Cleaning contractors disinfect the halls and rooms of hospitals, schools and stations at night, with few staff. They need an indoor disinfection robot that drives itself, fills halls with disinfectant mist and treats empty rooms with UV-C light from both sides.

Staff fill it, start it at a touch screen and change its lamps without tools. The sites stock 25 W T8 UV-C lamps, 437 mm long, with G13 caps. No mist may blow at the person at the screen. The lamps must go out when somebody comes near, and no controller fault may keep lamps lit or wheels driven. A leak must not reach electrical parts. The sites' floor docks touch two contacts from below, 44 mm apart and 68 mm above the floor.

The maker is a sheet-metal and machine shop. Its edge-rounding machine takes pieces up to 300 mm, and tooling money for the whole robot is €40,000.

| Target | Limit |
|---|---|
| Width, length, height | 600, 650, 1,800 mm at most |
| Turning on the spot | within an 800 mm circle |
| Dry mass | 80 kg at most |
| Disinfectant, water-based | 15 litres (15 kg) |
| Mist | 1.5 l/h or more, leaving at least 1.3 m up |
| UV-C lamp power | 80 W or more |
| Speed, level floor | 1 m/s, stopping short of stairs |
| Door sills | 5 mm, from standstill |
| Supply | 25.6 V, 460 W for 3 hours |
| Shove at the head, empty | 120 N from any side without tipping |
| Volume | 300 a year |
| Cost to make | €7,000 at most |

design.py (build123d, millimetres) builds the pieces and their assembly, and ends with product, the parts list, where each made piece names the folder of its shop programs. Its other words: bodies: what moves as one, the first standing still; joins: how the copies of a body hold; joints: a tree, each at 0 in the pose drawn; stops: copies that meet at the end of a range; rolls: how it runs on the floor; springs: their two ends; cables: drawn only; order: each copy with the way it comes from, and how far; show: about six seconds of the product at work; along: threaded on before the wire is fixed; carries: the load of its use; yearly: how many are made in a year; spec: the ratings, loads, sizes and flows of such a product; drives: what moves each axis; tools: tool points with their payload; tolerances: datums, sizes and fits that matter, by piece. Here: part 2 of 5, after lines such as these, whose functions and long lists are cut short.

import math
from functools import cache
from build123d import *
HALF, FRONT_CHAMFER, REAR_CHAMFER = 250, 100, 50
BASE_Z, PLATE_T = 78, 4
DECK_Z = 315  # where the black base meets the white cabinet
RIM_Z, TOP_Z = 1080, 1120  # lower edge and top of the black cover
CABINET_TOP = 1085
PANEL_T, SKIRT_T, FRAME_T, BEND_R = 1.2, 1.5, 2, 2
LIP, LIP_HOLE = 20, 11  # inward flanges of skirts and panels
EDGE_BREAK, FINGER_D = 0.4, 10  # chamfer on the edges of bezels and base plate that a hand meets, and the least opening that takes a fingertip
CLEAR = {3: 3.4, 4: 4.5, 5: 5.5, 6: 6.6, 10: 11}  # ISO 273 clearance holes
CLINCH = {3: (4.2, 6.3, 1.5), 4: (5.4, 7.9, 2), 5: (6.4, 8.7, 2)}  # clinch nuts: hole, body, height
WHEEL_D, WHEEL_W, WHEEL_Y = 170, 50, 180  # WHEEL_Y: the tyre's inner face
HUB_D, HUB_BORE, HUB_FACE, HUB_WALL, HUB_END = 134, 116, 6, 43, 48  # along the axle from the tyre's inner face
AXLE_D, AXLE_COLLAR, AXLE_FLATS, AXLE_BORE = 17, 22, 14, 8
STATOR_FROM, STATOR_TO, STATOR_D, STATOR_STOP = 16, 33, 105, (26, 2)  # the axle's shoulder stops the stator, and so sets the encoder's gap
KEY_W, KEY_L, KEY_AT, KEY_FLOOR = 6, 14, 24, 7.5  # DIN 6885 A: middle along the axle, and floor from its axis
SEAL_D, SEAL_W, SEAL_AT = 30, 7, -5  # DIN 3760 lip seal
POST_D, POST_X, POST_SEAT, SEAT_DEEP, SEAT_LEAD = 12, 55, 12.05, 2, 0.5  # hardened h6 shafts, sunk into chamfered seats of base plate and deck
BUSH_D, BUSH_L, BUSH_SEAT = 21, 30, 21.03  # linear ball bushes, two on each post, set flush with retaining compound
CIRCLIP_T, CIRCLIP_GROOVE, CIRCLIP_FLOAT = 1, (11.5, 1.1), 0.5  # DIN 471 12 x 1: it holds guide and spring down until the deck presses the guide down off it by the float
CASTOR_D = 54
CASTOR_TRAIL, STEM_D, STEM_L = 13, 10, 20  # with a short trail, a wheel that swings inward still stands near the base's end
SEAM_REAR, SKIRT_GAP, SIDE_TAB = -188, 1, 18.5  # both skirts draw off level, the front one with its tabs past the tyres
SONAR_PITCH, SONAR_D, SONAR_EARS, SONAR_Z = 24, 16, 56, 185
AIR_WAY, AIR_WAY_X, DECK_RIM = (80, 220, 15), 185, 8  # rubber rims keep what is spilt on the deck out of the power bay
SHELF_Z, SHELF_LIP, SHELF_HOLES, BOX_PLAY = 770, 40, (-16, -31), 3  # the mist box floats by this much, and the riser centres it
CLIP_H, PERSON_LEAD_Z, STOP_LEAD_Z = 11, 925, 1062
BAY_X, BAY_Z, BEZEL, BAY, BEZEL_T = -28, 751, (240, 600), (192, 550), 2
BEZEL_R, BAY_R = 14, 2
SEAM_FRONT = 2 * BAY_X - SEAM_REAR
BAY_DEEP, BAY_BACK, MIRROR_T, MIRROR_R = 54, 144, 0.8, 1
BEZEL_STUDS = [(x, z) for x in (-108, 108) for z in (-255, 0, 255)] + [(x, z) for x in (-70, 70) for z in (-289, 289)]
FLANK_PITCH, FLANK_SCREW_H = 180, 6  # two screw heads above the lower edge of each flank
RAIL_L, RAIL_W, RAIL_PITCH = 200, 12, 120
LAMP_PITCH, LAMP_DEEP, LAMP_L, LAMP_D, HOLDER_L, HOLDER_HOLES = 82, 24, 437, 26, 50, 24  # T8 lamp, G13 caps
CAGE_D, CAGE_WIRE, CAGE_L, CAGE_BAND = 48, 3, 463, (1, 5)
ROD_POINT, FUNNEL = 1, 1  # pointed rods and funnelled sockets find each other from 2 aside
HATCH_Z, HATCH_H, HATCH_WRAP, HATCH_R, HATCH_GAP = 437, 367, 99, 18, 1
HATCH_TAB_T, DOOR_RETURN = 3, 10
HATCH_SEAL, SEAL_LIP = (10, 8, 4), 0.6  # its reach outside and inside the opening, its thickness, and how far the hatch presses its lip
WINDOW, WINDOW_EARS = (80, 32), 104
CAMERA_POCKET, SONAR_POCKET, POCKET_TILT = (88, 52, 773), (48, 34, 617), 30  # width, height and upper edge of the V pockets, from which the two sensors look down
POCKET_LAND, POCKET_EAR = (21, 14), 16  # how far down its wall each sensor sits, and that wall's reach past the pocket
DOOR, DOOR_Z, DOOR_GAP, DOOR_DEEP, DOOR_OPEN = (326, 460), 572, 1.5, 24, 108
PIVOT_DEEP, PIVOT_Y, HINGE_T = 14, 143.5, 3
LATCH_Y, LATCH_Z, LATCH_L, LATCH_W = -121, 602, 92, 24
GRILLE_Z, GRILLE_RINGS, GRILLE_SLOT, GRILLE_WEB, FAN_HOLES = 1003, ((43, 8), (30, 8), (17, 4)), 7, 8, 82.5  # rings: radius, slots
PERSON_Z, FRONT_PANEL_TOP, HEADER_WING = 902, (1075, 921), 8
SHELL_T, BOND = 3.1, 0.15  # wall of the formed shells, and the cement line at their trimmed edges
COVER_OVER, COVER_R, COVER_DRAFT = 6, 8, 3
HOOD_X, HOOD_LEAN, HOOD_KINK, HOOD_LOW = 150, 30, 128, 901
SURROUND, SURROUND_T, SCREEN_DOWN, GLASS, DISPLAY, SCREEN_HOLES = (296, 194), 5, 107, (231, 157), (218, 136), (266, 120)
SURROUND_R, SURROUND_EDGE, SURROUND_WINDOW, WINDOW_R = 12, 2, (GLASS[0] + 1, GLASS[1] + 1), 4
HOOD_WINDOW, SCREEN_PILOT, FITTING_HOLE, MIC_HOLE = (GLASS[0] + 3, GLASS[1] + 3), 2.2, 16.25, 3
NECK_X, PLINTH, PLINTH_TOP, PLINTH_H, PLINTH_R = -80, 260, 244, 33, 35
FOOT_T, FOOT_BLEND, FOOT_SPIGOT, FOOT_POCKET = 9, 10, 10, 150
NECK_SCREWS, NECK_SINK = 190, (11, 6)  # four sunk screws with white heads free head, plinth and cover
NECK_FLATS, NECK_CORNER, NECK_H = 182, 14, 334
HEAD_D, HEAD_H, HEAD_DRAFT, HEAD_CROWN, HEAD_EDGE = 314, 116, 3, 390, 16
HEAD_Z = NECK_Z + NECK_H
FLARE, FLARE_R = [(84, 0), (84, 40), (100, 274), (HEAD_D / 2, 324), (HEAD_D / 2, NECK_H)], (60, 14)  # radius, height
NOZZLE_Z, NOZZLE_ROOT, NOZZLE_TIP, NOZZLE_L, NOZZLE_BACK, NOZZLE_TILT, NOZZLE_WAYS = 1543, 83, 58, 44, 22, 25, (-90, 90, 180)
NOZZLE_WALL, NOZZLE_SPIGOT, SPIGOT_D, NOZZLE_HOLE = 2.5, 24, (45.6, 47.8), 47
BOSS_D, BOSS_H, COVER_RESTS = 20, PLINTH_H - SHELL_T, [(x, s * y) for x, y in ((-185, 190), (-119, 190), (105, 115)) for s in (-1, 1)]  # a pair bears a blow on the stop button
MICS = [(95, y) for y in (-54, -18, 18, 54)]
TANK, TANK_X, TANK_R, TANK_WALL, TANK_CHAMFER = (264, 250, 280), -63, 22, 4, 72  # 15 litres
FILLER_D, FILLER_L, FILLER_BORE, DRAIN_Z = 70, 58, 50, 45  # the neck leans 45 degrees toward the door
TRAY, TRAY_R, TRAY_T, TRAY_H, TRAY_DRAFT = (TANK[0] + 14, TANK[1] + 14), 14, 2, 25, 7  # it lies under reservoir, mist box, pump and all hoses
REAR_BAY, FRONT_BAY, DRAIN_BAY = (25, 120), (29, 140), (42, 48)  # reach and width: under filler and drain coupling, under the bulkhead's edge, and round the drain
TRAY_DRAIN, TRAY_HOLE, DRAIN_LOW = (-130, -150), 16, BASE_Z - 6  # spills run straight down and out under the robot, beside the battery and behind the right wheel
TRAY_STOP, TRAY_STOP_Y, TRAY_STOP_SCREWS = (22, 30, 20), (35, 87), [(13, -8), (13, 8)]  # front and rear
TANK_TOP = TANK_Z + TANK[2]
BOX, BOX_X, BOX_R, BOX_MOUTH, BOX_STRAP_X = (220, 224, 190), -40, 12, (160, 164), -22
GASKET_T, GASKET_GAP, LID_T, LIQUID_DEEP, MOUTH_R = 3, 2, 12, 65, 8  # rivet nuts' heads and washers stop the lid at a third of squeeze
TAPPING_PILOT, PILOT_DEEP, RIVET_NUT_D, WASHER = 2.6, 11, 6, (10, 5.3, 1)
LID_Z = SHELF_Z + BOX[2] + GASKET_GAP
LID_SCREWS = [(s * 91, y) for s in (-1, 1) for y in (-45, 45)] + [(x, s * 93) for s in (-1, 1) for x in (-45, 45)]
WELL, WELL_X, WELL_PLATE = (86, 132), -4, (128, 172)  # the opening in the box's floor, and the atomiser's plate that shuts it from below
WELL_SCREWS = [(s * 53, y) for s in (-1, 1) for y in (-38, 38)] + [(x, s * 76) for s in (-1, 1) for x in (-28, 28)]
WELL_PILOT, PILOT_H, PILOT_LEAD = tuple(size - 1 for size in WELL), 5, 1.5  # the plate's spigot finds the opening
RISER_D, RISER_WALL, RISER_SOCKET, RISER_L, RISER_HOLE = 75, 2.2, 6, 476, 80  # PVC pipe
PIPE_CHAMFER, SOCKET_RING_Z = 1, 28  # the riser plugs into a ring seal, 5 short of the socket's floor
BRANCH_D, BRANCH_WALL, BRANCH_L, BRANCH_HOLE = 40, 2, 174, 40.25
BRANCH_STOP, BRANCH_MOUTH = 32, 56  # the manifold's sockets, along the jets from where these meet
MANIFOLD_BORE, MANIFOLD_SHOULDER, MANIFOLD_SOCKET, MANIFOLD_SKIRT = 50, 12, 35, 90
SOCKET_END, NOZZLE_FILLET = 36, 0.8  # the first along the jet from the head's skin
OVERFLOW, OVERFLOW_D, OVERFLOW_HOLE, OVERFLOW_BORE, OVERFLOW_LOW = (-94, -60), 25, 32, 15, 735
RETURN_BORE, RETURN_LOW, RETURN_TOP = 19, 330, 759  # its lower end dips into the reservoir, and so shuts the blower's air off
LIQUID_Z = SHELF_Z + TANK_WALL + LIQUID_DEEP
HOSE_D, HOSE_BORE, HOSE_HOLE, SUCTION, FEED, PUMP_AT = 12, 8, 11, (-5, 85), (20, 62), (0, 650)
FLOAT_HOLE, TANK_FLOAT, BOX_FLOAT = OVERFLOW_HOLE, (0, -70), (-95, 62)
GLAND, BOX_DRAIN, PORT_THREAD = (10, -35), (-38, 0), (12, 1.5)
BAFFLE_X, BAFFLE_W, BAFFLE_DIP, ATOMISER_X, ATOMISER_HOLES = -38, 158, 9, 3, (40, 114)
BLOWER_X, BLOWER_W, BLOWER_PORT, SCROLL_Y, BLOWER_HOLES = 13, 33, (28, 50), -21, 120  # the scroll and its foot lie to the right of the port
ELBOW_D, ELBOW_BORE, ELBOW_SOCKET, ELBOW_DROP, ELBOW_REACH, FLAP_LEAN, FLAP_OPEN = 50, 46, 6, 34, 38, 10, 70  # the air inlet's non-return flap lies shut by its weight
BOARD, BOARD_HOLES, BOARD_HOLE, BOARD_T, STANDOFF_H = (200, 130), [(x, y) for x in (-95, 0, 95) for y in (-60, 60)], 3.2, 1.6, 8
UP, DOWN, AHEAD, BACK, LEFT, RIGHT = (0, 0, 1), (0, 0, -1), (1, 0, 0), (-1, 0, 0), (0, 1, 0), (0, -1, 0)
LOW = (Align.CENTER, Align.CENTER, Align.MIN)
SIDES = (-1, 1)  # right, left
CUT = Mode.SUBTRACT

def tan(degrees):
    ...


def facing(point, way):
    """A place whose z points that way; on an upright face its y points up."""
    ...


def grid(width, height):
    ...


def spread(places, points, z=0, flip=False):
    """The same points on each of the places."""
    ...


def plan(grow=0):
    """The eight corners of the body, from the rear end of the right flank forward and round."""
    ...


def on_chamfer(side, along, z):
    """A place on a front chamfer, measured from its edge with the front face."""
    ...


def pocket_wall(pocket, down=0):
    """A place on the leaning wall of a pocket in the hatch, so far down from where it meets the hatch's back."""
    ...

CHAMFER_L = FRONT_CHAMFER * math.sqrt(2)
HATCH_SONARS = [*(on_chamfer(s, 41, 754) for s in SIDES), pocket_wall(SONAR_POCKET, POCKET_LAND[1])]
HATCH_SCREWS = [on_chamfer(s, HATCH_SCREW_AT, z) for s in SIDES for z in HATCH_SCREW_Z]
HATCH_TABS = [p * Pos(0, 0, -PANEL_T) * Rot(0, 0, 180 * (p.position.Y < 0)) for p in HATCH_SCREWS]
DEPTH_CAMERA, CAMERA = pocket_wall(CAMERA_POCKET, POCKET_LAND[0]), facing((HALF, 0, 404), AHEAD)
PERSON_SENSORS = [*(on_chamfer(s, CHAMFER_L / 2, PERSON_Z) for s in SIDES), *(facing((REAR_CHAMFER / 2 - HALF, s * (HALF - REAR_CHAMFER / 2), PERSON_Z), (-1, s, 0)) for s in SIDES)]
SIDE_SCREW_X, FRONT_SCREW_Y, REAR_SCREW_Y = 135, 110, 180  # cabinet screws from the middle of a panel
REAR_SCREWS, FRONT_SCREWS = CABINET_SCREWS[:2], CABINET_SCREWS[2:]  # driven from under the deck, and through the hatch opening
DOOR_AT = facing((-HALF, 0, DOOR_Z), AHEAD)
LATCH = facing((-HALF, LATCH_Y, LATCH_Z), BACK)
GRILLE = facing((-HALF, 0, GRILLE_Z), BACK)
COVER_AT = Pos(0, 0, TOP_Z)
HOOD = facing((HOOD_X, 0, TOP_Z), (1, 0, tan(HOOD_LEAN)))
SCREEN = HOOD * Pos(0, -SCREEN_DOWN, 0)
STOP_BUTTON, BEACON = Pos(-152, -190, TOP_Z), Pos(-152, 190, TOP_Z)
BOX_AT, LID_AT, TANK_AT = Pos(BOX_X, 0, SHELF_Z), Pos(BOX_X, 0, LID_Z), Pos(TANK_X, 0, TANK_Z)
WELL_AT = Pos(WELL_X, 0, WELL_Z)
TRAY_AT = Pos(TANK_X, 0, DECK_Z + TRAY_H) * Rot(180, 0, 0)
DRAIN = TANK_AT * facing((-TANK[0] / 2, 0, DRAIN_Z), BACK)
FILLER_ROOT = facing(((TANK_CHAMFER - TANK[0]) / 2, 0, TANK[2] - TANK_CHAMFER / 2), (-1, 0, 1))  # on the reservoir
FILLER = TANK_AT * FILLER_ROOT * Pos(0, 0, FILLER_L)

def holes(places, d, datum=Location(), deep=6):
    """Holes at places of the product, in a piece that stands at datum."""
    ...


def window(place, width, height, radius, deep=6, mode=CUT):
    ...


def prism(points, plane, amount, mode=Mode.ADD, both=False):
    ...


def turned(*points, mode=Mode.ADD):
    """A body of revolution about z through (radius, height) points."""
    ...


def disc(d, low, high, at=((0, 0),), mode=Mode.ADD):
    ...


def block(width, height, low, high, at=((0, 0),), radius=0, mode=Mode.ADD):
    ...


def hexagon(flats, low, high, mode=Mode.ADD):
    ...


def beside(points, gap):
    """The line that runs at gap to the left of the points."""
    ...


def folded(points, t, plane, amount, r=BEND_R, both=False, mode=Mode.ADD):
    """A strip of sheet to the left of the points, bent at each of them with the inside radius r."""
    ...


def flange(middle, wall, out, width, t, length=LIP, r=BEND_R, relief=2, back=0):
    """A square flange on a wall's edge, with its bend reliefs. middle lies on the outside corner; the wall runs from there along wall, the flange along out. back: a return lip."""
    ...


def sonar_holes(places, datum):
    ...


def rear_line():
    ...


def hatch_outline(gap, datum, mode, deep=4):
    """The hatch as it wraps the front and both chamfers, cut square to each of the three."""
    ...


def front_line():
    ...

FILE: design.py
def make_front_panel():
    datum, (high, low), under = Pos(0, 0, DECK_Z), FRONT_PANEL_TOP, HATCH_Z + HATCH_H - 1
    with BuildPart() as panel:
        folded(front_line(), PANEL_T, Plane.XY, high - DECK_Z)
        for side in SIDES:  # the top edge falls under the hood
            slope = [(HEADER_WING, low), (CHAMFER_L - 4, high), (CHAMFER_L - 4, high + 1), (-9, high + 1), (-9, under), (HEADER_WING, under)]
            prism([(side * along, z) for along, z in slope], Plane(on_chamfer(side, 0, -DECK_Z)), 4, CUT, both=True)
        block(8, 2 * (HALF - FRONT_CHAMFER), under - DECK_Z, high, [(HALF, 0)], mode=CUT)
        hatch_outline(0, datum, CUT)
        flange((HALF, 0, 0), UP, BACK, 2 * FRONT_SCREW_Y + 40, PANEL_T)
        holes(FRONT_SCREWS, CLEAR[4], datum)
        holes(PERSON_SENSORS[:2], 20.2, datum)
        holes([CAMERA], 10.2, datum)
    return panel.part


def make_header():
    """The front wall above the hatch; its butt welds beside the corners are ground flush."""
    right, left = (tuple(on_chamfer(side, HEADER_WING, 0).position)[:2] for side in SIDES)
    with BuildPart() as header:
        folded([right, *plan()[2:4], left], PANEL_T, Plane.XY, FRONT_PANEL_TOP[1] - HATCH_Z - HATCH_H)
    return header.part


def make_hatch():
    datum = Pos(0, 0, HATCH_Z)
    with BuildPart() as hatch:
        folded(front_line(), PANEL_T, Plane.XY, HATCH_H)
        hatch_outline(HATCH_GAP, datum, Mode.INTERSECT)
        sonar_holes(HATCH_SONARS[:2], datum)
        for width, height, top in (CAMERA_POCKET, SONAR_POCKET):
            window(datum.inverse() * facing((HALF, 0, top - height / 2), AHEAD), width, height, 1)
        holes(HATCH_SCREWS, CLEAR[3], datum)
    return hatch.part


def pocket_sides(height):
    """The lengths of a pocket's wall and sill."""
    return height * math.cos(math.radians(POCKET_TILT)), height * math.sin(math.radians(POCKET_TILT))


def pocket_blank(width, height):
    """A leaning wall under z = 0 that hangs from the origin, a sill square to it, and two cheeks folded up from the sill."""
    wall, sill = pocket_sides(height)
    t, foot, neck, gap = PANEL_T, -wall - PANEL_T, width / 2 - PANEL_T - 0.5, 0.6
    with BuildPart() as pocket:
        folded([(-width / 2 - t, 0), (-width / 2 - t, foot), (width / 2 + t, foot), (width / 2 + t, 0)], t, Plane.XY.offset(gap), sill, t)
        prism([(0, 0), (-wall, sill), (foot, sill), (foot, 0)], Plane.YZ, width, Mode.INTERSECT, both=True)
        block(2 * neck + 1, 2 * t, 0, t + 1, [(0, foot + t / 2)], mode=CUT)  # bend reliefs
        folded([(foot, t + 2), (foot, -t), (0, -t)], t, Plane.YZ, neck, t, both=True)
        block(width + 2 * POCKET_EAR, wall - t - 1, -t, 0, [(0, (t + 1 - wall) / 2)])
    return pocket.part


def make_camera_pocket():
    datum = pocket_wall(CAMERA_POCKET)
    with BuildPart() as pocket:
        add(pocket_blank(*CAMERA_POCKET[:2]))
        window(datum.inverse() * DEPTH_CAMERA, *WINDOW, 2, 2)
        holes(spread([DEPTH_CAMERA], grid(WINDOW_EARS, 0)), 3, datum)  # flush clinch studs
    return pocket.part


def make_sonar_pocket():
    with BuildPart() as pocket:
        add(pocket_blank(*SONAR_POCKET[:2]))
        sonar_holes(HATCH_SONARS[2:], pocket_wall(SONAR_POCKET))
    return pocket.part


def make_hatch_seal():
    """Stuck behind the rim of the opening, and over the hatch's tabs; its lip is drawn free, where the hatch presses it back."""
    datum, (outside, inside, thick) = Pos(0, 0, HATCH_Z), HATCH_SEAL
    with BuildPart() as seal:
        for start, deep, outer in ((PANEL_T, thick, -outside), (PANEL_T - SEAL_LIP, 2 * SEAL_LIP, inside - 4)):
            with BuildPart():
                folded([tuple(p)[:2] for p in beside(front_line(), start)], deep, Plane.XY.offset(-2 * outside), HATCH_H + 4 * outside, max(BEND_R + PANEL_T - start - deep, 0.5))
                hatch_outline(outer, datum, Mode.INTERSECT, 8)
                hatch_outline(inside, datum, CUT, 8)
        for tab in HATCH_TABS:
            add(datum.inverse() * tab * make_hatch_tab(), mode=CUT)
    return seal.part


@cache
def make_hatch_tab():
    with BuildPart() as tab:  # spot welded behind the chamfer
        block(48, 28, -HATCH_TAB_T, 0, [(15, 0)], radius=3)
        disc(3, -HATCH_TAB_T, 0, mode=CUT)  # tapped
    return tab.part


def make_rear_panel():
    datum, height = Pos(0, 0, DECK_Z), CABINET_TOP - DECK_Z
    with BuildPart() as panel:
        folded(rear_line(), PANEL_T, Plane.XY, height)
        for z, wall in ((0, UP), (height, DOWN)):
            flange((-HALF, 0, z), wall, AHEAD, 2 * REAR_SCREW_Y + 20, PANEL_T)
        disc(CLINCH[4][0], -1, height + 1, REAR_SCREWS, CUT)
        window(datum.inverse() * DOOR_AT, *DOOR, 2)
        for radius, count in GRILLE_RINGS:
            with BuildSketch(Plane(datum.inverse() * GRILLE)) as ring:
                Circle(radius + GRILLE_SLOT / 2)
                Circle(radius - GRILLE_SLOT / 2, mode=CUT)
                with PolarLocations(radius, count, 180 / count):
                    Rectangle(2 * GRILLE_SLOT, GRILLE_WEB, mode=CUT)
                fillet(ring.vertices(), 2)
            extrude(amount=3, both=True, mode=CUT)
        holes([GRILLE], GRILLE_SLOT + 2, datum)
        holes(spread([GRILLE], grid(FAN_HOLES, FAN_HOLES)), 4, datum)  # flush clinch studs
        holes(PERSON_SENSORS[2:], 20.2, datum)
    return panel.part


@cache
def make_side_panel():
    """x along the flank, y inward, the origin in the middle of the lamp bay."""
    width, low, high = SEAM_FRONT - SEAM_REAR, DECK_Z - BAY_Z, CABINET_TOP - BAY_Z
    with BuildPart() as panel:
        block(width, PANEL_T, low, high, [(0, PANEL_T / 2)])
        flange((0, 0, high), DOWN, LEFT, width - 20, PANEL_T)
        holes([facing((x, 0, low + FLANK_SCREW_H), LEFT) for x, _ in grid(FLANK_PITCH, 0)], CLEAR[4])
        disc(CLINCH[4][0], high - 5, high + 1, [(s * SIDE_SCREW_X, LIP_HOLE) for s in SIDES], CUT)
        window(facing((0, 0, 0), RIGHT), BAY[0] + 2, BAY[1] + 2, 2)
        holes([facing((x, 0, z), LEFT) for x, z in BEZEL_STUDS], 6.2)  # clear the studs' flanges
    return panel.part


@cache
def make_flank_rail():
    """It lies on the deck, and the side panel is screwed to it from outside."""
    with BuildPart() as rail:
        block(RAIL_L, RAIL_W, 0, RAIL_W)
        disc(CLEAR[4], 0, RAIL_W, grid(RAIL_PITCH, 0), CUT)
        holes([facing((x, 0, FLANK_SCREW_H), LEFT) for x, _ in grid(FLANK_PITCH, 0)], 4, deep=RAIL_W)  # tapped
    return rail.part

@cache
def make_bezel():
    with BuildPart() as bezel:
        with BuildSketch(Plane.XZ):
            RectangleRounded(*BEZEL, BEZEL_R)
            RectangleRounded(*BAY, BAY_R, mode=CUT)
        extrude(amount=BEZEL_T)
        chamfer(bezel.faces().sort_by(Axis.Y)[0].edges(), EDGE_BREAK)
    return bezel.part


@cache
def make_reflector():
    mouth, back, end, rim = BAY[0] / 2, BAY_BACK / 2, BAY[1] / 2, BEZEL[0] / 2 - 2
    with BuildPart() as reflector:
        folded([(-rim, PANEL_T), (-mouth, PANEL_T), (-back, BAY_DEEP), (back, BAY_DEEP), (mouth, PANEL_T), (rim, PANEL_T)], MIRROR_T, Plane.XY, end - 0.3, MIRROR_R, both=True)
        for way in SIDES:  # end walls, folded from the back; the bezel's studs clamp their lips, so that they bear the holders
            with Locations((0, BAY_DEEP, way * end)):
                Box(BAY_BACK - 4, 4, 6, mode=CUT)
            with BuildPart():
                line = [(PANEL_T, way * (BEZEL[1] / 2 - 2)), (PANEL_T, way * end), (BAY_DEEP, way * end), (BAY_DEEP, way * (end - 6))]
                folded(line[::way], MIRROR_T, Plane.YZ, mouth, MIRROR_R, both=True)
                half = [(mouth, 0), (mouth, 5), (back + 2, BAY_DEEP - 3), (back - 4, BAY_DEEP - 3), (back - 4, BAY_DEEP + 2)]
                prism([*half, *((-x, y) for x, y in half[::-1])], Plane.XY, 2 * end, Mode.INTERSECT, both=True)
        holes([facing((x, PANEL_T, z), LEFT) for x, z in BEZEL_STUDS], CLEAR[4], deep=2)
        for lamp, _ in grid(LAMP_PITCH, 0):
            disc(10, -end - 2, end + 2, [(lamp, LAMP_DEEP)], CUT)  # lamp leads
            disc(CLEAR[3], -end - 2, end + 2, [(lamp + x, LAMP_DEEP) for x, _ in grid(HOLDER_HOLES, 0)], CUT)
    return reflector.part


@cache
def make_guard_rod():
    with BuildPart() as rod:
        disc(CAGE_WIRE, 0, CAGE_L)
        chamfer(rod.edges().filter_by(GeomType.CIRCLE), ROD_POINT)
    return rod.part


GUARD_RING_R, GUARD_RING_ARC = (CAGE_D + CAGE_WIRE + CAGE_BAND[0]) / 2, 359


@cache
def make_guard_ring():
    with BuildPart() as ring:
        with BuildSketch(Plane.XZ):
            with Locations((GUARD_RING_R, 0)):
                Rectangle(*CAGE_BAND)
        revolve(axis=Axis.Z, revolution_arc=GUARD_RING_ARC)
    return ring.part


DOOR_W, DOOR_H = (size - 2 * DOOR_GAP for size in DOOR)


def make_door():
    """z points into the cabinet."""
    edge = 2 * PANEL_T
    with BuildPart() as door:
        block(DOOR_W - 2 * edge, DOOR_H - 2 * edge, 0, PANEL_T)
        for s in SIDES:
            flange((s * DOOR_W / 2, 0, 0), (-s, 0, 0), UP, DOOR_H - 2 * edge - 1, PANEL_T, DOOR_DEEP, PANEL_T, 0, DOOR_RETURN * (s < 0))  # the lip bears on the foam
            flange((0, s * DOOR_H / 2, 0), (0, -s, 0), UP, DOOR_W - 2 * edge - 1, PANEL_T, DOOR_DEEP, PANEL_T, 0)
        holes([facing((PIVOT_Y, s * DOOR_H / 2, PIVOT_DEEP), LEFT) for s in SIDES], 5.3)  # pivots
        holes([LATCH], 16.2, DOOR_AT)
        holes([LATCH * Pos(0, -60, 0)], 6.2, DOOR_AT)  # the latch's peg
    return door.part


@cache
def make_hinge_bracket():
    """The origin lies on the pivot, in the face that carries the door."""
    wall = PANEL_T - PIVOT_DEEP
    with BuildPart() as bracket:
        folded([(12, 0), (wall, 0), (wall, -22)], HINGE_T, Plane.XZ, 15, HINGE_T, both=True)
        disc(4, -HINGE_T, 0, mode=CUT)  # tapped
    return bracket.part


DOOR_STOP_L, SEAL_STRIP, STOP_RAMP, STOP_RAMP_ANGLE = 200, (12, 6), 9, 25
STOP_DEEP = DOOR_DEEP + SEAL_STRIP[1] * 2 / 3


def make_door_stop():
    """A Z strip behind the door's free edge: it carries the foam, and the cam rides up its ramp and hooks behind it."""
    tip = (STOP_DEEP - STOP_RAMP * tan(STOP_RAMP_ANGLE), 16 + STOP_RAMP)
    with BuildPart() as stop:
        folded([tip, (STOP_DEEP, 16), (STOP_DEEP, -5 - SKIRT_T), (PANEL_T, -5 - SKIRT_T), (PANEL_T, -30)], SKIRT_T, Plane.XY, DOOR_STOP_L / 2, both=True)
    return stop.part


def make_door_seal():
    with BuildPart() as seal:
        block(SEAL_STRIP[0], DOOR_STOP_L, 0, SEAL_STRIP[1])
    return seal.part


# Top cover, neck and head
def rim_cut(reach=2 * HALF):
    """All that lies under the cover's lower edge, seen from the side."""
    fall = (RIM_Z - HOOD_LOW) / (HALF + COVER_OVER - HOOD_KINK)
    return [(-reach, RIM_Z - TOP_Z), (-reach, -2 * reach), (reach, -2 * reach), (reach, RIM_Z - TOP_Z - fall * (reach - HOOD_KINK)), (HOOD_KINK, RIM_Z - TOP_Z)]


@cache
def cover_body(wall):
    """The cover's outside, or with wall its inside; the origin lies in its top face."""
    deep, core = TOP_Z - HOOD_LOW + 10, plan(COVER_OVER - COVER_R)
    front, rest = ((deep - (TOP_Z - z)) * tan(COVER_DRAFT) for z in (HOOD_LOW, RIM_Z))  # each wall has its size at its own lower edge
    foot = [(x + (front if k in (2, 3) else -rest if x < 0 else 1), y + (0 if k in (2, 3) else math.copysign(rest, y))) for k, (x, y) in enumerate(core)]
    with BuildPart() as body:
        with BuildSketch(Plane.XY.offset(-deep)):
            Polygon(*foot, align=None)
        extrude(amount=deep - COVER_R, taper=COVER_DRAFT)
        split(bisect_by=Plane(COVER_AT.inverse() * HOOD).offset(-COVER_R), keep=Keep.BOTTOM)
        offset(amount=COVER_R - wall, kind=Kind.ARC)
    return body.part


def make_top_cover():
    with BuildPart() as cover:
        add(cover_body(0))
        add(cover_body(SHELL_T), mode=CUT)
        prism(rim_cut(), Plane.XZ, 2 * HALF, CUT, both=True)
        window(COVER_AT.inverse() * SCREEN, *HOOD_WINDOW, WINDOW_R, 5)
        holes(spread([SCREEN], grid(*SCREEN_HOLES)), SCREEN_PILOT, COVER_AT, 4)
        holes([(NECK_X, 0)], RISER_HOLE, COVER_AT)
        holes([(NECK_X + x, y) for x, y in grid(NECK_SCREWS, NECK_SCREWS)], CLEAR[5], COVER_AT)
        holes([STOP_BUTTON, BEACON], FITTING_HOLE, COVER_AT)
        holes(MICS, MIC_HOLE, COVER_AT)
    return cover.part


def make_screen_surround():
    with BuildPart() as surround:
        block(*SURROUND, 0, SURROUND_T, radius=SURROUND_R)
        fillet(surround.edges().group_by(Axis.Z)[-1], SURROUND_EDGE)
        block(*SURROUND_WINDOW, 0, SURROUND_T, radius=WINDOW_R, mode=CUT)
        disc(SCREEN_PILOT, 0, SURROUND_T - 1, grid(*SCREEN_HOLES), CUT)
    return surround.part


@cache
def make_boss():
    with BuildPart() as boss:  # cemented under cover and plinth
        disc(BOSS_D, -BOSS_H, 0)
        disc(CLEAR[5], -BOSS_H, 0, mode=CUT)
    return boss.part


def tray_body(foot, top, corner, height, edge, wall, below):
    """A formed tray with its closed side up, less the wall all round."""
    lean = (foot[0] - top) / 2 / height
    grow = below * lean - wall * math.hypot(1, lean)
    with BuildPart() as body:
        with BuildSketch(Plane.XY.offset(-below)):
            RectangleRounded(foot[0] + 2 * grow, foot[1] + 2 * grow, corner + grow)
        extrude(amount=height + below - wall, taper=math.degrees(math.atan(lean)))
        fillet(body.edges().group_by(Axis.Z)[-1], edge - wall)
    return body.part


def plinth_body(wall, below=0):
    return tray_body((PLINTH, PLINTH), PLINTH_TOP, PLINTH_R, PLINTH_H, 6, wall, below)


def make_plinth():
    with BuildPart() as plinth:
        add(plinth_body(0))
        add(plinth_body(SHELL_T, 1), mode=CUT)
        split(bisect_by=Plane.XY.offset(BOND))
        disc(RISER_HOLE, 0, PLINTH_H, mode=CUT)
        disc(CLEAR[5], 0, PLINTH_H, grid(NECK_SCREWS, NECK_SCREWS), CUT)
    return plinth.part


def neck_section(inset):
    with BuildSketch() as section:
        RegularPolygon(NECK_FLATS / 2 - inset, 6, major_radius=False, rotation=30)
        fillet(section.vertices(), NECK_CORNER - inset)
    return section.sketch


FOOT_R, FOOT_EDGE, FOOT_BORE, SPIGOT_INSET = PLINTH_R - (PLINTH - PLINTH_TOP) / 2, 4, RISER_D + 0.2, SHELL_T + 0.3


def make_neck_foot():
    shoulder = FOOT_T + FOOT_BLEND
    with BuildPart() as foot:
        block(PLINTH_TOP, PLINTH_TOP, 0, FOOT_T, radius=FOOT_R)
        fillet(foot.edges().group_by(Axis.Z)[-1], FOOT_EDGE)
        extrude(neck_section(0), shoulder + FOOT_SPIGOT)
        fillet(foot.faces().filter_by(Plane.XY).sort_by(Axis.Z)[1].inner_wires()[0].edges(), FOOT_BLEND)
        block(PLINTH, PLINTH, shoulder, shoulder + FOOT_SPIGOT, mode=CUT)
        extrude(neck_section(SPIGOT_INSET), shoulder + FOOT_SPIGOT)  # the neck is cemented round this
        disc(FOOT_POCKET, FOOT_T, shoulder + FOOT_SPIGOT, mode=CUT)
        disc(FOOT_BORE, 0, FOOT_T, mode=CUT)
        disc(CLEAR[5], 0, FOOT_T, grid(NECK_SCREWS, NECK_SCREWS), CUT)
        disc(NECK_SINK[0], FOOT_T - NECK_SINK[1], FOOT_T, grid(NECK_SCREWS, NECK_SCREWS), CUT)
    return foot.part


@cache
def neck_body(wall, past=0):
    """A hexagonal column that swells into a cone and flares out to the head."""
    line = beside([*FLARE[:-1], (FLARE[-1][0], NECK_H + past)], wall)
    with BuildPart() as body:
        with BuildSketch(Plane.XZ) as profile:
            Polygon((0, 0), *line, (0, NECK_H + past), align=None)
            fillet(profile.vertices().sort_by_distance(line[2])[0], FLARE_R[0] + wall)
            fillet(profile.vertices().sort_by_distance(line[3])[0], FLARE_R[1] - wall)
        revolve(axis=Axis.Z)
        extrude(Pos(0, 0, -past) * neck_section(wall), FLARE[3][1] - 10 + past)
    return Rot(0, 0, 180) * body.part


@cache
def make_neck_half():
    with BuildPart() as half:
        add(neck_body(0))
        add(neck_body(SHELL_T, 1), mode=CUT)
        block(HEAD_D, 2 * HEAD_D, BOND / 2, NECK_H - BOND, [(HEAD_D / 2 + BOND / 2, 0)], mode=Mode.INTERSECT)
    return half.part


def head_body(wall, below=0):
    rim = HEAD_D / 2 - wall
    with BuildPart() as body:
        with BuildSketch(Plane.XZ) as profile:
            Polygon((0, -below), (rim + below * tan(HEAD_DRAFT), -below), (rim - 2 * HEAD_H * tan(HEAD_DRAFT), 2 * HEAD_H), (0, 2 * HEAD_H), align=None)
            with Locations((0, HEAD_H - HEAD_CROWN)):
                Circle(HEAD_CROWN - wall, mode=Mode.INTERSECT)
            fillet(profile.vertices().sort_by_distance((rim, HEAD_H))[0], HEAD_EDGE - wall)
        revolve(axis=Axis.Z)
    return body.part


def make_head_cap():
    with BuildPart() as cap:
        add(head_body(0))
        add(head_body(SHELL_T, 1), mode=CUT)
        holes(NOZZLES, NOZZLE_HOLE, Pos(NECK_X, 0, HEAD_Z), 20)
    return cap.part


NOZZLES = [Pos(NECK_X, 0, 0) * Rot(0, 0, way) * facing((HEAD_D / 2 - (NOZZLE_Z - HEAD_Z) * tan(HEAD_DRAFT), 0, NOZZLE_Z), (1, 0, tan(NOZZLE_TILT))) for way in NOZZLE_WAYS]
JET_ROOT = -(NOZZLES[0].position - Vector(NECK_X, 0, NOZZLE_Z)).length / math.cos(math.radians(NOZZLE_TILT))  # where the jets' axes meet the riser's


def head_seat():
    """The head's wall as a nozzle sees it."""
    rim = HEAD_D / 2 + 2 * BOND
    with BuildPart() as seat:
        turned((0, -HEAD_H), (rim, -HEAD_H), (rim, 0), (rim - HEAD_H * tan(HEAD_DRAFT), HEAD_H), (0, HEAD_H))
    return NOZZLES[0].inverse() * Pos(NECK_X, 0, HEAD_Z) * seat.part


@cache
def make_nozzle():
    """z runs along the jet, from the head's skin: a hollow cone with a saddle edge, round a socket for the branch pipe."""
    root, tip, pipe_end = NOZZLE_ROOT / 2, NOZZLE_TIP / 2, SOCKET_END
    slope, roof = (root - tip) / (NOZZLE_L + NOZZLE_BACK), NOZZLE_L - NOZZLE_WALL - 0.5
    socket, mouth = BRANCH_D / 2 + 0.05, BRANCH_D / 2 + 0.05 + (pipe_end + NOZZLE_SPIGOT) * tan(1)
    with BuildPart() as nozzle:
        turned((tip - 6, NOZZLE_L), (tip, NOZZLE_L), (root, -NOZZLE_BACK), (root - NOZZLE_WALL, -NOZZLE_BACK), (tip - NOZZLE_WALL + slope * (NOZZLE_L - roof), roof), (tip - 6, roof))
        fillet(nozzle.edges().group_by(Axis.Z)[-1].sort_by(SortBy.RADIUS)[-1], 3)
        add(head_seat(), mode=CUT)
        turned((tip - 6, NOZZLE_L), (SPIGOT_D[1] / 2, NOZZLE_L), (SPIGOT_D[1] / 2, roof), (SPIGOT_D[0] / 2, -NOZZLE_SPIGOT), (mouth, -NOZZLE_SPIGOT),
               (socket, pipe_end), (BRANCH_D / 2 - BRANCH_WALL + 0.5, pipe_end), (BRANCH_D / 2 - BRANCH_WALL + 0.6, pipe_end + 1))  # socket
        fillet([e for e in nozzle.edges().filter_by(GeomType.CIRCLE) if abs(e.center().Z - roof) < 1e-3 or abs(e.radius - socket) < 1e-3], NOZZLE_FILLET)
    return nozzle.part


# Mist system
def pipe(d, wall, length):
    with BuildPart() as tube:
        disc(d, 0, length)
        disc(d - 2 * wall, 0, length, mode=CUT)
    return tube.part


MANIFOLD_AT = Pos((NOZZLES[0] * Pos(0, 0, JET_ROOT)).position)
RISER_LOW = MANIFOLD_AT.position.Z - MANIFOLD_SHOULDER - RISER_L
JETS = [MANIFOLD_AT.inverse() * p * Pos(0, 0, JET_ROOT) for p in NOZZLES]  # on the manifold
BRANCH_BORE, DRILL_POINT = BRANCH_D - 2 * BRANCH_WALL, 0.3  # a drill's point, as a share of its diameter


def chamfered_pipe(d, wall, length):
    with BuildPart() as tube:
        add(pipe(d, wall, length))
        chamfer(tube.edges().filter_by(GeomType.CIRCLE).group_by(SortBy.RADIUS)[-1], PIPE_CHAMFER)
    return tube.part


def make_riser():
    return chamfered_pipe(RISER_D, RISER_WALL, RISER_L)


@cache
def make_branch_pipe():
    return chamfered_pipe(BRANCH_D, BRANCH_WALL, BRANCH_L)


def manifold_outline():
    """From the top down the cone, which stands square to the jets, to the skirt's end; and the bore, from its mouth inward."""
    top, rim = (tuple(Vector(BRANCH_MOUTH, s * (BRANCH_D / 2 + 4)).rotate(Axis.Z, NOZZLE_TILT))[:2] for s in (1, -1))
    skirt, socket, low = MANIFOLD_SKIRT / 2, LID_SOCKET / 2, -MANIFOLD_SHOULDER - MANIFOLD_SOCKET
    return ([top, rim, (rim[0], rim[1] - 2), (skirt, rim[1] - 2 - rim[0] + skirt), (skirt, low)],
            [(socket + PIPE_CHAMFER, low), (socket, low + PIPE_CHAMFER), (socket, -MANIFOLD_SHOULDER), (MANIFOLD_BORE / 2, -MANIFOLD_SHOULDER)])


def make_manifold():
    """A solvent-weld socket for the riser and one for each branch pipe, each with a shoulder; the origin lies where the jets meet."""
    outside, bore = manifold_outline()
    with BuildPart() as manifold:
        turned((0, outside[0][1]), *outside, *bore, (MANIFOLD_BORE / 2, MANIFOLD_SHOULDER), (0, MANIFOLD_SHOULDER))
        for jet in JETS:
            for d, floor in ((BRANCH_HOLE, BRANCH_STOP), (BRANCH_BORE, DRILL_POINT * BRANCH_BORE)):
                with Locations(jet * Pos(0, 0, floor)):
                    Cylinder(d / 2, BRANCH_MOUTH, align=LOW, mode=CUT)
                    Cone(d / 2, 0, DRILL_POINT * d, align=LOW, rotation=(180, 0, 0), mode=CUT)
    return manifold.part


OVERFLOW_L, OVERFLOW_COLLAR = LIQUID_Z - OVERFLOW_LOW, SHELF_Z + TANK_WALL + 3 - OVERFLOW_LOW


def overflow_outline():
    """From the hose tail up to the weir."""
    tail, r, rim, step = RETURN_BORE / 2 + 0.3, OVERFLOW_D / 2, OVERFLOW_HOLE / 2, RETURN_TOP + 1 - OVERFLOW_LOW
    return [(tail - 1, 0), (tail, 3), (tail, step), (r, step + 4), (r, OVERFLOW_COLLAR), (rim, OVERFLOW_COLLAR), (rim, OVERFLOW_COLLAR + 3), (r, OVERFLOW_COLLAR + 3), (r, OVERFLOW_L)]


def make_overflow_pipe():
    """Its collar rests on the seal, and its upper end sets the depth. The box keeps its bath when the pump stops, so nothing comes back into a full reservoir."""
    with BuildPart() as overflow:
        turned((OVERFLOW_BORE / 2, 0), *overflow_outline(), (OVERFLOW_BORE / 2, OVERFLOW_L))
    return overflow.part


def drip_tray_body(wall, below=0):
    with BuildPart() as body:
        with BuildSketch(Plane.XY.offset(-below)) as outline:
            Rectangle(*TRAY)
            for s, (reach, width) in zip(SIDES, (REAR_BAY, FRONT_BAY)):
                with Locations((s * TRAY[0] / 2, 0)):
                    Rectangle(2 * reach, width)
            with Locations((TRAY_DRAIN[0] - TANK_X, TRAY[1] / 2)):
                Rectangle(DRAIN_BAY[1], 2 * DRAIN_BAY[0])
            roots = [v for v in outline.vertices() if (abs(abs(v.X) - TRAY[0] / 2) < 0.01) != (abs(abs(v.Y) - TRAY[1] / 2) < 0.01)]
            corners = [Vector(v) for v in outline.vertices() if v not in roots]
            fillet(roots, 8)
            fillet([outline.vertices().sort_by_distance(corner)[0] for corner in corners], TRAY_R)
            offset(amount=below * tan(TRAY_DRAFT) - wall * math.hypot(1, tan(TRAY_DRAFT)))
        extrude(amount=TRAY_H + below - wall, taper=TRAY_DRAFT)
        fillet(body.edges().group_by(Axis.Z)[-1], 8 - wall)
    return body.part


def make_drip_tray():
    """Formed with its floor up. It lies under the reservoir, between four stops and the strap's legs."""
    with BuildPart() as tray:
        add(drip_tray_body(0))
        add(drip_tray_body(TRAY_T, 1), mode=CUT)
        holes([Pos(*TRAY_DRAIN, DECK_Z)], TRAY_HOLE, TRAY_AT, TRAY_T + 1)
    return tray.part


@cache
def make_tray_stop():
    foot, length, height = TRAY_STOP
    with BuildPart() as stop:
        folded([(0, height), (0, 0), (foot, 0)], FRAME_T, Plane.XZ, length / 2, both=True)
        disc(CLEAR[4], 0, FRAME_T, TRAY_STOP_SCREWS, CUT)
    return stop.part


def tank_body(wall):
    with BuildPart() as body:
        block(TANK[0] - 2 * wall, TANK[1] - 2 * wall, wall, TANK[2] - wall)
        chamfer(body.edges().group_by(Axis.Z)[-1].sort_by(Axis.X)[0], TANK_CHAMFER - wall * (2 - math.sqrt(2)))
        fillet(body.edges(), TANK_R - wall)
        with Locations(FILLER_ROOT * Pos(0, 0, -wall)):
            Cylinder(FILLER_D / 2 - wall, FILLER_L, align=LOW)
        for end, radius in ((-1, 7 - wall), (0, 1 + wall)):
            rims = body.edges().filter_by(GeomType.CIRCLE).filter_by(lambda rim: abs(rim.radius - FILLER_D / 2 + wall) < 0.01)
            fillet(rims.sort_by(Axis.Z)[end], radius)
    return body.part


TANK_PORTS = [(Pos(*OVERFLOW, TANK_TOP), OVERFLOW_HOLE), (Pos(*SUCTION, TANK_TOP), HOSE_HOLE), (Pos(*TANK_FLOAT, TANK_TOP), FLOAT_HOLE), (FILLER, FILLER_BORE), (DRAIN, OVERFLOW_HOLE)]


def make_reservoir():
    """With its strap off and two hoses drawn, it lifts over the tray's rim and comes out by the door."""
    with BuildPart() as tank:
        add(tank_body(0))
        add(tank_body(TANK_WALL), mode=CUT)
        for port, d in TANK_PORTS:
            holes([port], d, TANK_AT)
    return tank.part


def box_body(wall):
    with BuildPart() as body:
        block(BOX[0] - 2 * wall, BOX[1] - 2 * wall, wall, BOX[2] - wall)
        fillet(body.edges(), BOX_R - wall)
    return body.part


def make_mist_box():
    with BuildPart() as box:
        add(box_body(0))
        add(box_body(TANK_WALL), mode=CUT)
        block(*BOX_MOUTH, BOX[2] - 6, BOX[2], radius=MOUTH_R, mode=CUT)
        disc(RIVET_NUT_D, BOX[2] - 6, BOX[2], LID_SCREWS, CUT)
        block(*WELL, 0, 6, [(WELL_X - BOX_X, 0)], radius=MOUTH_R, mode=CUT)
        holes(spread([WELL_AT], WELL_SCREWS, GASKET_GAP), RIVET_NUT_D, BOX_AT)
        holes([OVERFLOW], OVERFLOW_HOLE, BOX_AT)
    return box.part


def gasket(outside, mouth, screws):
    """Closed-cell EPDM foam, drawn at its free thickness."""
    with BuildPart() as foam:
        block(outside[0] - 2, outside[1] - 2, 0, GASKET_T, radius=8)
        block(*mouth, 0, GASKET_T, radius=MOUTH_R, mode=CUT)
        disc(WASHER[0] + 0.5, 0, GASKET_T, screws, CUT)
    return foam.part


def make_lid_gasket():
    return gasket(LID, BOX_MOUTH, LID_SCREWS)


def make_plate_gasket():
    return gasket(WELL_PLATE, WELL, WELL_SCREWS)


BAFFLE_SCREWS, BLOWER_SCREWS = [(BAFFLE_X + 14, s * 55) for s in SIDES], [(BLOWER_X, SCROLL_Y + s * BLOWER_HOLES / 2) for s in SIDES]
LID_PORTS = [((NECK_X, 0), RISER_D - 2 * RISER_WALL), (FEED, HOSE_HOLE), (BOX_FLOAT, FLOAT_HOLE), ((BLOWER_X, 0), ELBOW_BORE)]
LID, LID_R, LID_SOCKET, ELBOW_SEAT = (BOX[0] - 16, BOX[1] - 16), 10, RISER_D + 0.2, ELBOW_D + 0.2


def make_box_lid():
    with BuildPart() as lid:
        block(*LID, 0, LID_T, radius=LID_R)
        for point, d in LID_PORTS:
            holes([point], d, LID_AT, LID_T)
        disc(LID_SOCKET, LID_T - RISER_SOCKET, LID_T, [(NECK_X - BOX_X, 0)], CUT)
        disc(ELBOW_SEAT, 0, ELBOW_SOCKET, [(BLOWER_X - BOX_X, 0)], CUT)
        disc(CLEAR[4], 0, LID_T, LID_SCREWS, CUT)
        disc(TAPPING_PILOT, 0, PILOT_DEEP, [(x - BOX_X, y) for x, y in BAFFLE_SCREWS], CUT)  # blind, so that no mist passes
        disc(TAPPING_PILOT, LID_T - PILOT_DEEP, LID_T, [(x - BOX_X, y) for x, y in BLOWER_SCREWS], CUT)
    return lid.part


ATOMISER_SCREWS = [(ATOMISER_X + x, y) for x, y in grid(*ATOMISER_HOLES)]


def make_atomiser_plate():
    """With the box drained and eight captive thumb screws undone, it comes down through the shelf and out by the door, with its gasket on it, so that the discs can be cleaned and changed."""
    with BuildPart() as plate:
        block(*WELL_PLATE, -LID_T, 0, radius=LID_R)
        block(*WELL_PILOT, 0, PILOT_H, radius=MOUTH_R)
        chamfer(plate.edges().group_by(Axis.Z)[-1], PILOT_LEAD)
        disc(CLEAR[4], -LID_T, 0, WELL_SCREWS, CUT)
        holes([GLAND, BOX_DRAIN], PORT_THREAD[0], WELL_AT, LID_T)  # tapped
        disc(TAPPING_PILOT, PILOT_H - PILOT_DEEP, PILOT_H, [(x - WELL_X, y) for x, y in ATOMISER_SCREWS], CUT)  # blind
    return plate.part


def make_baffle():
    """It hangs from the lid into the liquid, and stops the splashes."""
    surface = LIQUID_Z - LID_Z
    with BuildPart() as baffle:
        folded([(BAFFLE_X + 24, 0), (BAFFLE_X, 0), (BAFFLE_X, surface - BAFFLE_DIP)], SKIRT_T, Plane.XZ, BAFFLE_W / 2, both=True)
        window(facing((BAFFLE_X, 0, surface + 32), AHEAD), BAFFLE_W - 40, 34, 8)  # the fog passes low over the liquid
        disc(CLEAR[4], -5, 1, BAFFLE_SCREWS, CUT)
    return baffle.part


def make_io_board():
    with BuildPart() as board:
        block(*BOARD, 0, BOARD_T)
        disc(BOARD_HOLE, 0, BOARD_T, BOARD_HOLES, CUT)
    return board.part


# Standard parts
@cache
def make_button_screw(d, length):
    """ISO 7380."""
    head, high, key = {3: (5.7, 1.65, 2), 4: (7.6, 2.2, 2.5), 5: (9.5, 2.75, 3), 6: (10.5, 3.3, 4)}[d]
    with BuildPart() as screw:
        with BuildSketch(Plane.XZ):
            with BuildLine():
                Polyline((0.7 * key, high), (0, high), (0, -length), (0.38 * d, -length), (d / 2, 0.12 * d - length), (d / 2, 0), (head / 2, 0), (head / 2, 0.15 * high))
                RadiusArc((head / 2, 0.15 * high), (0.7 * key, high), -0.6 * head)
            make_face()
        revolve(axis=Axis.Z)
        hexagon(key, 0.35 * high, high, CUT)
    return screw.part


@cache
def make_cap_screw(d, length):
    """ISO 4762."""
    head, key = {5: (8.5, 4), 6: (10, 5)}[d]
    with BuildPart() as screw:
        turned((0, d), (head / 2 - 0.5, d), (head / 2, d - 0.5), (head / 2, 0), (d / 2, 0), (d / 2, 0.12 * d - length), (0.38 * d, -length), (0, -length))
        hexagon(key, d / 2, d, CUT)
    return screw.part


CAPTIVE_L, CAPTIVE_THREAD, CAPTIVE_NECK = 25, 6, 2.8


@cache
def make_captive_screw():
    """M4 with the knurled head of DIN 464 and a hexagon socket; the washer that keeps it in the plate is run over its thread, and then lies loose on its neck."""
    neck, thread = CAPTIVE_NECK / 2, CAPTIVE_THREAD - CAPTIVE_L
    with BuildPart() as screw:
        turned((0, 9.5), (7.6, 9.5), (8, 9.1), (8, 6.4), (7.6, 6), (4, 6), (4, 0), (neck, 0), (neck, thread), (2, thread), (2, 0.5 - CAPTIVE_L), (1.5, -CAPTIVE_L), (0, -CAPTIVE_L))
        hexagon(3, 7, 9.5, CUT)
    return screw.part


@cache
def make_tapping_screw(d, length):
    head, high = 1.9 * d, 0.82 * d
    with BuildPart() as screw:
        turned((0, high), (0.33 * head, high), (head / 2, 0.5 * high), (head / 2, 0), (d / 2, 0), (d / 2, 0.8 * d - length), (0.1 * d, -length), (0, -length))
        block(0.55 * head, 0.2 * d, 0.45 * high, high, mode=CUT)
        block(0.2 * d, 0.55 * head, 0.45 * high, high, mode=CUT)
    return screw.part


@cache
def make_nut(d, flats, high):
    with BuildPart() as nut:
        hexagon(flats, 0, high)
        disc(d, 0, high, mode=CUT)
    return nut.part


@cache
def make_clinch_nut(d):
    shank, body, high = CLINCH[d]
    with BuildPart() as nut:
        turned((d / 2, -0.9), (shank / 2, -0.9), (shank / 2, 0), (body / 2, 0), (body / 2, high), (d / 2, high))
    return nut.part


@cache
def make_weld_stud(d, length):
    """ISO 13918 type PT."""
    with BuildPart() as stud:
        turned((0, -0.03), (d / 2 + 0.75, -0.03), (d / 2 + 0.75, 1), (d / 2, 1), (d / 2, length - 0.4), (d / 2 - 0.4, length), (0, length))
    return stud.part


@cache
def make_clinch_stud(d, length):
    """Its head lies flush in the sheet's outer face."""
    with BuildPart() as stud:
        turned((0, 0), (d / 2, 0), (d / 2, length - 0.12 * d), (0.38 * d, length), (0, length))
    return stud.part

@cache
def make_rivet_nut():
    """Closed at its far end, and drawn before its neck is folded."""
    with BuildPart() as nut:
        turned((2.35, 1), (4.5, 1), (4.5, 0), (RIVET_NUT_D / 2, 0), (RIVET_NUT_D / 2, -14.5), (RIVET_NUT_D / 2 - 0.5, -15), (0, -15), (0, -13.5), (2, -13.5), (2, -5.5), (2.35, -5.5))
    return nut.part


@cache
def make_lock_nut(d):
    """ISO 10511, and ISO 7040 from M5."""
    flats, metal, high = {3: (5.5, 2.4, 4), 4: (7, 3.2, 5), 10: (16, 8.4, 11.4)}[d]
    with BuildPart() as nut:
        hexagon(flats, 0, metal)
        turned((0, metal), (0.47 * flats, metal), (0.47 * flats, high - 0.5), (0.4 * flats, high), (0, high))
        disc(d, 0, high, mode=CUT)
    return nut.part


@cache
def make_key():
    with BuildPart() as key:
        with BuildSketch():
            SlotOverall(KEY_L, KEY_W)
        extrude(amount=KEY_W)
        chamfer(key.edges().filter_by(Plane.XY), 0.3)
    return key.part


@cache
def make_circlip():
    """DIN 471, as it sits in its groove."""
    root, back, lug, lug_w, gap, eye = CIRCLIP_GROOVE[0] / 2, 1.8, 3.3, 3.4, 3.3, 1.7
    across = (gap + lug_w) / 2
    with BuildPart() as ring:
        with BuildSketch() as flat:
            with Locations((0, 0.2 * back)):
                Circle(root + 0.8 * back)
            with Locations((-across, -0.6 * root), (across, -0.6 * root)):
                Rectangle(lug_w, root + lug, align=(Align.CENTER, Align.MAX))
            Circle(root + lug, mode=Mode.INTERSECT)
            Circle(root, mode=CUT)
            Rectangle(gap, root + 2 * lug, align=(Align.CENTER, Align.MAX), mode=CUT)
            fillet(flat.vertices(), 0.15 * back)
            with Locations(*[(s * across, -math.sqrt((root + lug - eye) ** 2 - across ** 2)) for s in SIDES]):
                Circle(eye / 2, mode=CUT)
        extrude(amount=CIRCLIP_T)
    return ring.part


@cache
def make_keeper_screw():
    """DIN 923 M4 x 2; the origin lies where the shoulder seats."""
    with BuildPart() as screw:
        turned((0, 4.4), (4.25, 4.4), (4.25, 2), (2.75, 2), (2.75, 0), (2, 0), (2, -6), (0, -6))
        block(9, 1, 3.2, 4.4, mode=CUT)
    return screw.part


def make_gland():
    """M12, closed on a 5 mm cable."""
    with BuildPart() as gland:
        turned((0, -8), (6, -8), (6, 5.5), (8.4, 5.5), (8.4, 16), (7.95, 17.1), (6, 22), (0, 22))
        hexagon(15, 0, 3.5)
        disc(5, -8, 22, mode=CUT)
    return gland.part


@cache
def make_cable_clip():
    with BuildPart() as clip:
        block(16, 16, 0, 1.5, radius=2)
        block(6, 3, 1.5, CLIP_H - 4)
        with Locations(facing((0, 0, CLIP_H), AHEAD)):
            Cylinder(5, 6)
            Cylinder(3.8, 6, mode=CUT)
    return clip.part


@cache
def make_standoff():
    with BuildPart() as standoff:
        hexagon(5.5, 0, STANDOFF_H)
        disc(3, -6, 0)
        disc(3, 2, STANDOFF_H, mode=CUT)
    return standoff.part


@cache
def make_shoulder_screw():
    """The origin lies where the shoulder seats."""
    with BuildPart() as screw:
        turned((0, 10), (4.5, 10), (4.5, 6), (2.5, 6), (2.5, 0), (2, 0), (2, -8), (0, -8))
        hexagon(2.5, 7.5, 10, CUT)
    return screw.part


@cache
def make_ring(outside, bore, high):
    """Washers, buffers, bearing rings and magnet rings."""
    return pipe(outside, (outside - bore) / 2, high)


@cache
def make_bush():
    """Linear ball bush, with grooves for retaining rings; its end seals lie inside the sleeve."""
    span, groove, root, sunk = 23, 1.3, 20, BUSH_D * 0.03
    with BuildPart() as bush:
        disc(BUSH_D, 0, BUSH_L)
        chamfer(bush.edges().filter_by(GeomType.CIRCLE), BUSH_D * 0.02)
        for low in ((BUSH_L - span) / 2, (BUSH_L + span) / 2 - groove):
            turned((root / 2, low), (BUSH_D, low), (BUSH_D, low + groove), (root / 2, low + groove), mode=CUT)
        for low in (0, BUSH_L - sunk):
            disc(17.4, low, low + sunk, mode=CUT)
        disc(POST_D + 0.04, 0, BUSH_L, mode=CUT)
    return bush.part


@cache
def make_lip_seal():
    bore, rim = AXLE_D / 2, SEAL_D / 2
    with BuildPart() as seal:
        turned((bore + 1, 0), (rim, 0), (rim, SEAL_W), (rim - 1.5, SEAL_W), (rim - 1.5, 1.5), (bore + 2, 1.5), (bore + 2, SEAL_W - 1), (bore + 0.6, SEAL_W - 1), (bore, SEAL_W - 2), (bore, SEAL_W - 2.6))
    return seal.part


@cache
def make_grommet(hole, bore, panel, high=2):
    """The panel lies between z = -panel and 0."""
    rim = hole / 2 + 3
    with BuildPart() as grommet:
        turned((bore / 2, high), (rim, high), (rim, 0), (hole / 2, 0), (hole / 2, -panel), (rim - 1.5, -panel), (hole / 2 - 1, -panel - 3), (bore / 2, -panel - 3))
    return grommet.part


def make_air_way_rim():
    """An edge profile laid round the deck's air way, its ends glued; the deck lies under z = 0."""
    width, length, radius = AIR_WAY
    with BuildPart() as rim:
        for grow, low, high in ((3, 0, DECK_RIM), (0, -PLATE_T, 0), (1.5, -PLATE_T - 2, -PLATE_T)):
            block(width + 2 * grow, length + 2 * grow, low, high, radius=radius + grow)
        block(width - 4, length - 4, -PLATE_T - 2, DECK_RIM, radius=radius - 2, mode=CUT)
    return rim.part


@cache
def make_plug(d):
    with BuildPart() as plug:
        turned((0, 5), (d / 2 + 4, 5), (d / 2 + 4, 0), (d / 2 + 0.3, 0), (d / 2 + 0.3, -8), (d / 2 - 1, -10), (d / 2 - 4, -10), (d / 2 - 4, 0), (0, 0))
        block(d / 2, 3, 5, 13)  # grip
    return plug.part


# Stem castor; its round plate seats on z = 0
CASTOR_AXLE, CASTOR_CROWN = (-CASTOR_TRAIL, 0, CASTOR_D / 2 - BASE_Z), -13


@cache
def make_castor_plate():
    with BuildPart() as plate:
        turned((0, 0), (15, 0), (15, -7.5), (4, -7.5), (4, CASTOR_CROWN - 2.2), (6, CASTOR_CROWN - 2.2), (4, CASTOR_CROWN - 4), (0, CASTOR_CROWN - 4))  # race and king pin
        hexagon(32, -7.5, -3.5)
        turned((0, 0), (STEM_D / 2, 0), (STEM_D / 2, STEM_L - 1), (STEM_D / 2 - 1, STEM_L), (0, STEM_L))
    return plate.part


@cache
def make_castor_fork():
    with BuildPart() as fork:
        folded([(17.5, -BASE_Z), (17.5, CASTOR_CROWN), (-17.5, CASTOR_CROWN), (-17.5, -BASE_Z)], 2, Plane.YZ, CASTOR_D, 3, both=True)
        with BuildSketch(Plane.XZ):
            Polygon((19, CASTOR_CROWN), (-19, CASTOR_CROWN), (-CASTOR_TRAIL - 8, CASTOR_AXLE[2]), (-CASTOR_TRAIL - 3, CASTOR_AXLE[2] - 9), (-CASTOR_TRAIL + 7, CASTOR_AXLE[2] - 7), (19, CASTOR_CROWN - 8), align=None)
        extrude(amount=CASTOR_D, both=True, mode=Mode.INTERSECT)
        turned((0, -7.6), (19, -7.6), (21, CASTOR_CROWN), (0, CASTOR_CROWN))
        disc(8.2, CASTOR_CROWN - 3, 0, mode=CUT)
        with BuildSketch(Plane(facing(CASTOR_AXLE, LEFT))):
            Circle(3)
        extrude(amount=22.5, both=True)
        for side in SIDES:  # bolt head and nut
            with BuildSketch(Plane(facing(CASTOR_AXLE, (0, side, 0))).offset(17.5)):
                RegularPolygon(5, 6, major_radius=False)
            extrude(amount=4)
    return fork.part


@cache
def make_castor_wheel():
    with BuildPart() as wheel:
        Cylinder(CASTOR_D / 2, 26)
        fillet(wheel.edges().filter_by(GeomType.CIRCLE), 6)
        disc(34, 10, 13, mode=CUT)
        disc(34, -13, -10, mode=CUT)
        Cylinder(7.5, 30.6)
        Cylinder(3.1, 31, mode=CUT)
    return wheel.part


# Hub motor parts
@cache
def make_tyre():
    with BuildPart() as tyre:
        disc(WHEEL_D, 0, WHEEL_W)
        fillet(tyre.edges().filter_by(GeomType.CIRCLE), 11)
        disc(HUB_D + 1, 0, HUB_FACE, mode=CUT)
        disc(HUB_D + 0.1, 0, WHEEL_W, mode=CUT)
    return tyre.part


@cache
def make_stator():
    with BuildPart() as stator:
        disc(STATOR_D, STATOR_FROM, STATOR_TO)
        with PolarLocations(STATOR_D / 2, 27):
            with Locations((0, 0, STATOR_FROM)):
                Box(8, 2.4, STATOR_TO - STATOR_FROM, align=LOW, mode=CUT)  # slot openings
        turned((31, STATOR_FROM - 4), (47, STATOR_FROM - 4), (47, STATOR_TO + 4), (31, STATOR_TO + 4))  # windings
        disc(52, STATOR_TO - 2, STATOR_TO, mode=CUT)
        disc(AXLE_COLLAR + 0.04, STATOR_FROM, STATOR_TO, mode=CUT)
        turned((0, STATOR_FROM), (AXLE_COLLAR / 2 + 0.6, STATOR_FROM), (AXLE_COLLAR / 2 - 0.4, STATOR_FROM + 1), (0, STATOR_FROM + 1), mode=CUT)  # lead-in
        block(KEY_W + 0.03, KEY_W + 0.3, STATOR_FROM, STATOR_TO, [(0, -KEY_FLOOR - (KEY_W + 0.3) / 2)], mode=CUT)
        block(9, 34, STATOR_FROM, STATOR_TO, [(0, 13)], mode=CUT)  # the cores' way to the windings, and through the web to the encoder
    return stator.part


@cache
def make_encoder_head():
    with BuildPart() as head:
        disc(56, STATOR_FROM - 1.6, STATOR_FROM)
        disc(STATOR_STOP[0] + 0.1, STATOR_FROM - 2, STATOR_FROM, mode=CUT)  # the axle's shoulder centres it
        block(6, 4, STATOR_FROM - 2.6, STATOR_FROM - 1.6, [(0, 25)])  # the sensor
    return head.part


# Sensors and fittings; z points out of the wall that carries them
def stud_ears(pitch, high):
    block(pitch + 10, high, -3, 0, radius=2)
    disc(CLEAR[3], -3, 0, grid(pitch, 0), CUT)


@cache
def make_sonar():
    with BuildPart() as sonar:
        stud_ears(SONAR_EARS, 20)
        block(44, 20, -14, -3, radius=2)
        disc(SONAR_D - 0.6, 0, 2.2, grid(SONAR_PITCH, 0))
        disc(SONAR_D - 6, 0.6, 2.2, grid(SONAR_PITCH, 0), CUT)
    return sonar.part


def make_depth_camera():
    with BuildPart() as camera:
        stud_ears(WINDOW_EARS, 36)
        block(90, 36, -28, -3, radius=6)
        block(WINDOW[0] - 1, WINDOW[1] - 1, 0, 0.8, radius=2)
        disc(9, 0.3, 0.8, [(-24, 0), (0, 0), (24, 0)], CUT)
    return camera.part


def fitting(d, deep, *front):
    """A panel fitting: a threaded barrel behind the wall, and the outline of what stands in front of it."""
    with BuildPart() as part:
        turned((0, -deep), (d / 2, -deep), (d / 2, 0), *front)
    return part.part


@cache
def make_person_sensor():
    with BuildPart() as sensor:
        add(fitting(20, 24, (13, 0), (13, 1.5), (11.5, 3), (6, 3), (5, 1), (0, 1)))
        with Locations((0, 0, -1)):
            Sphere(4.8)  # Fresnel lens
    return sensor.part


def make_camera():
    return fitting(10, 22, (6.5, 0), (6.5, 1.5), (3, 1.5), (3, 0.5), (0, 0.5))


def make_charge_socket():
    return fitting(20, 24, (22, 0), (22, 2.5), (12, 2.5), (12, 7), (14, 7), (14, 18), (12.5, 20), (0, 20))


def make_power_button():
    return fitting(19, 34, (11, 0), (11, 1), (9.5, 2), (8, 2), (8, 1), (7, 1), (7, 2), (0, 2))


def make_beacon():
    with BuildPart() as beacon:
        add(fitting(16, 24, (17, 0), (17, 8), (16, 8), (16, 38), (0, 38)))
        fillet(beacon.edges().group_by(Axis.Z)[-1], 11)
    return beacon.part


GUARD_FLOOR, STOP_TRAVEL = 1.5, 4


def make_stop_guard():
    with BuildPart() as guard:
        turned((8.1, 0), (23, 0), (21, 28), (19, 28), (20, GUARD_FLOOR), (8.1, GUARD_FLOOR))
        block(28, 50, 12, 28, mode=CUT)  # finger gaps
    return guard.part


def make_stop_body():
    with BuildPart() as body:
        add(fitting(16, 28, (10, 0), (10, 5), (6.7, 5), (6.7, -1), (0, -1)))
        block(2.8, 0.5, -34, -28, grid(7, 7))  # tabs of the two NC contacts
    return body.part


def make_stop_head():
    with BuildPart() as head:
        disc(30, 13, 27)
        fillet(head.edges().group_by(Axis.Z)[-1], 7)
        disc(13.2, STOP_TRAVEL - 1, 13)
    return head.part


CAM_DEEP = STOP_DEEP + SKIRT_T + 0.1


def make_latch_body():
    with BuildPart() as body:
        with BuildSketch():
            with Locations((0, LATCH_W / 2 - LATCH_L / 2)):
                SlotOverall(LATCH_L, LATCH_W, rotation=90)
        extrude(amount=3)
        fillet(body.edges().group_by(Axis.Z)[-1], 1.5)
        disc(16, 0.2 - CAM_DEEP, 0)
        disc(6, -4, 0, [(0, -60)])
        disc(9.1, -CAM_DEEP, 3, mode=CUT)
        block(12, 12, -CAM_DEEP, 3 - CAM_DEEP, [(4.5, -4.5)], mode=CUT)  # a quarter turn for the cam's lug
    return body.part
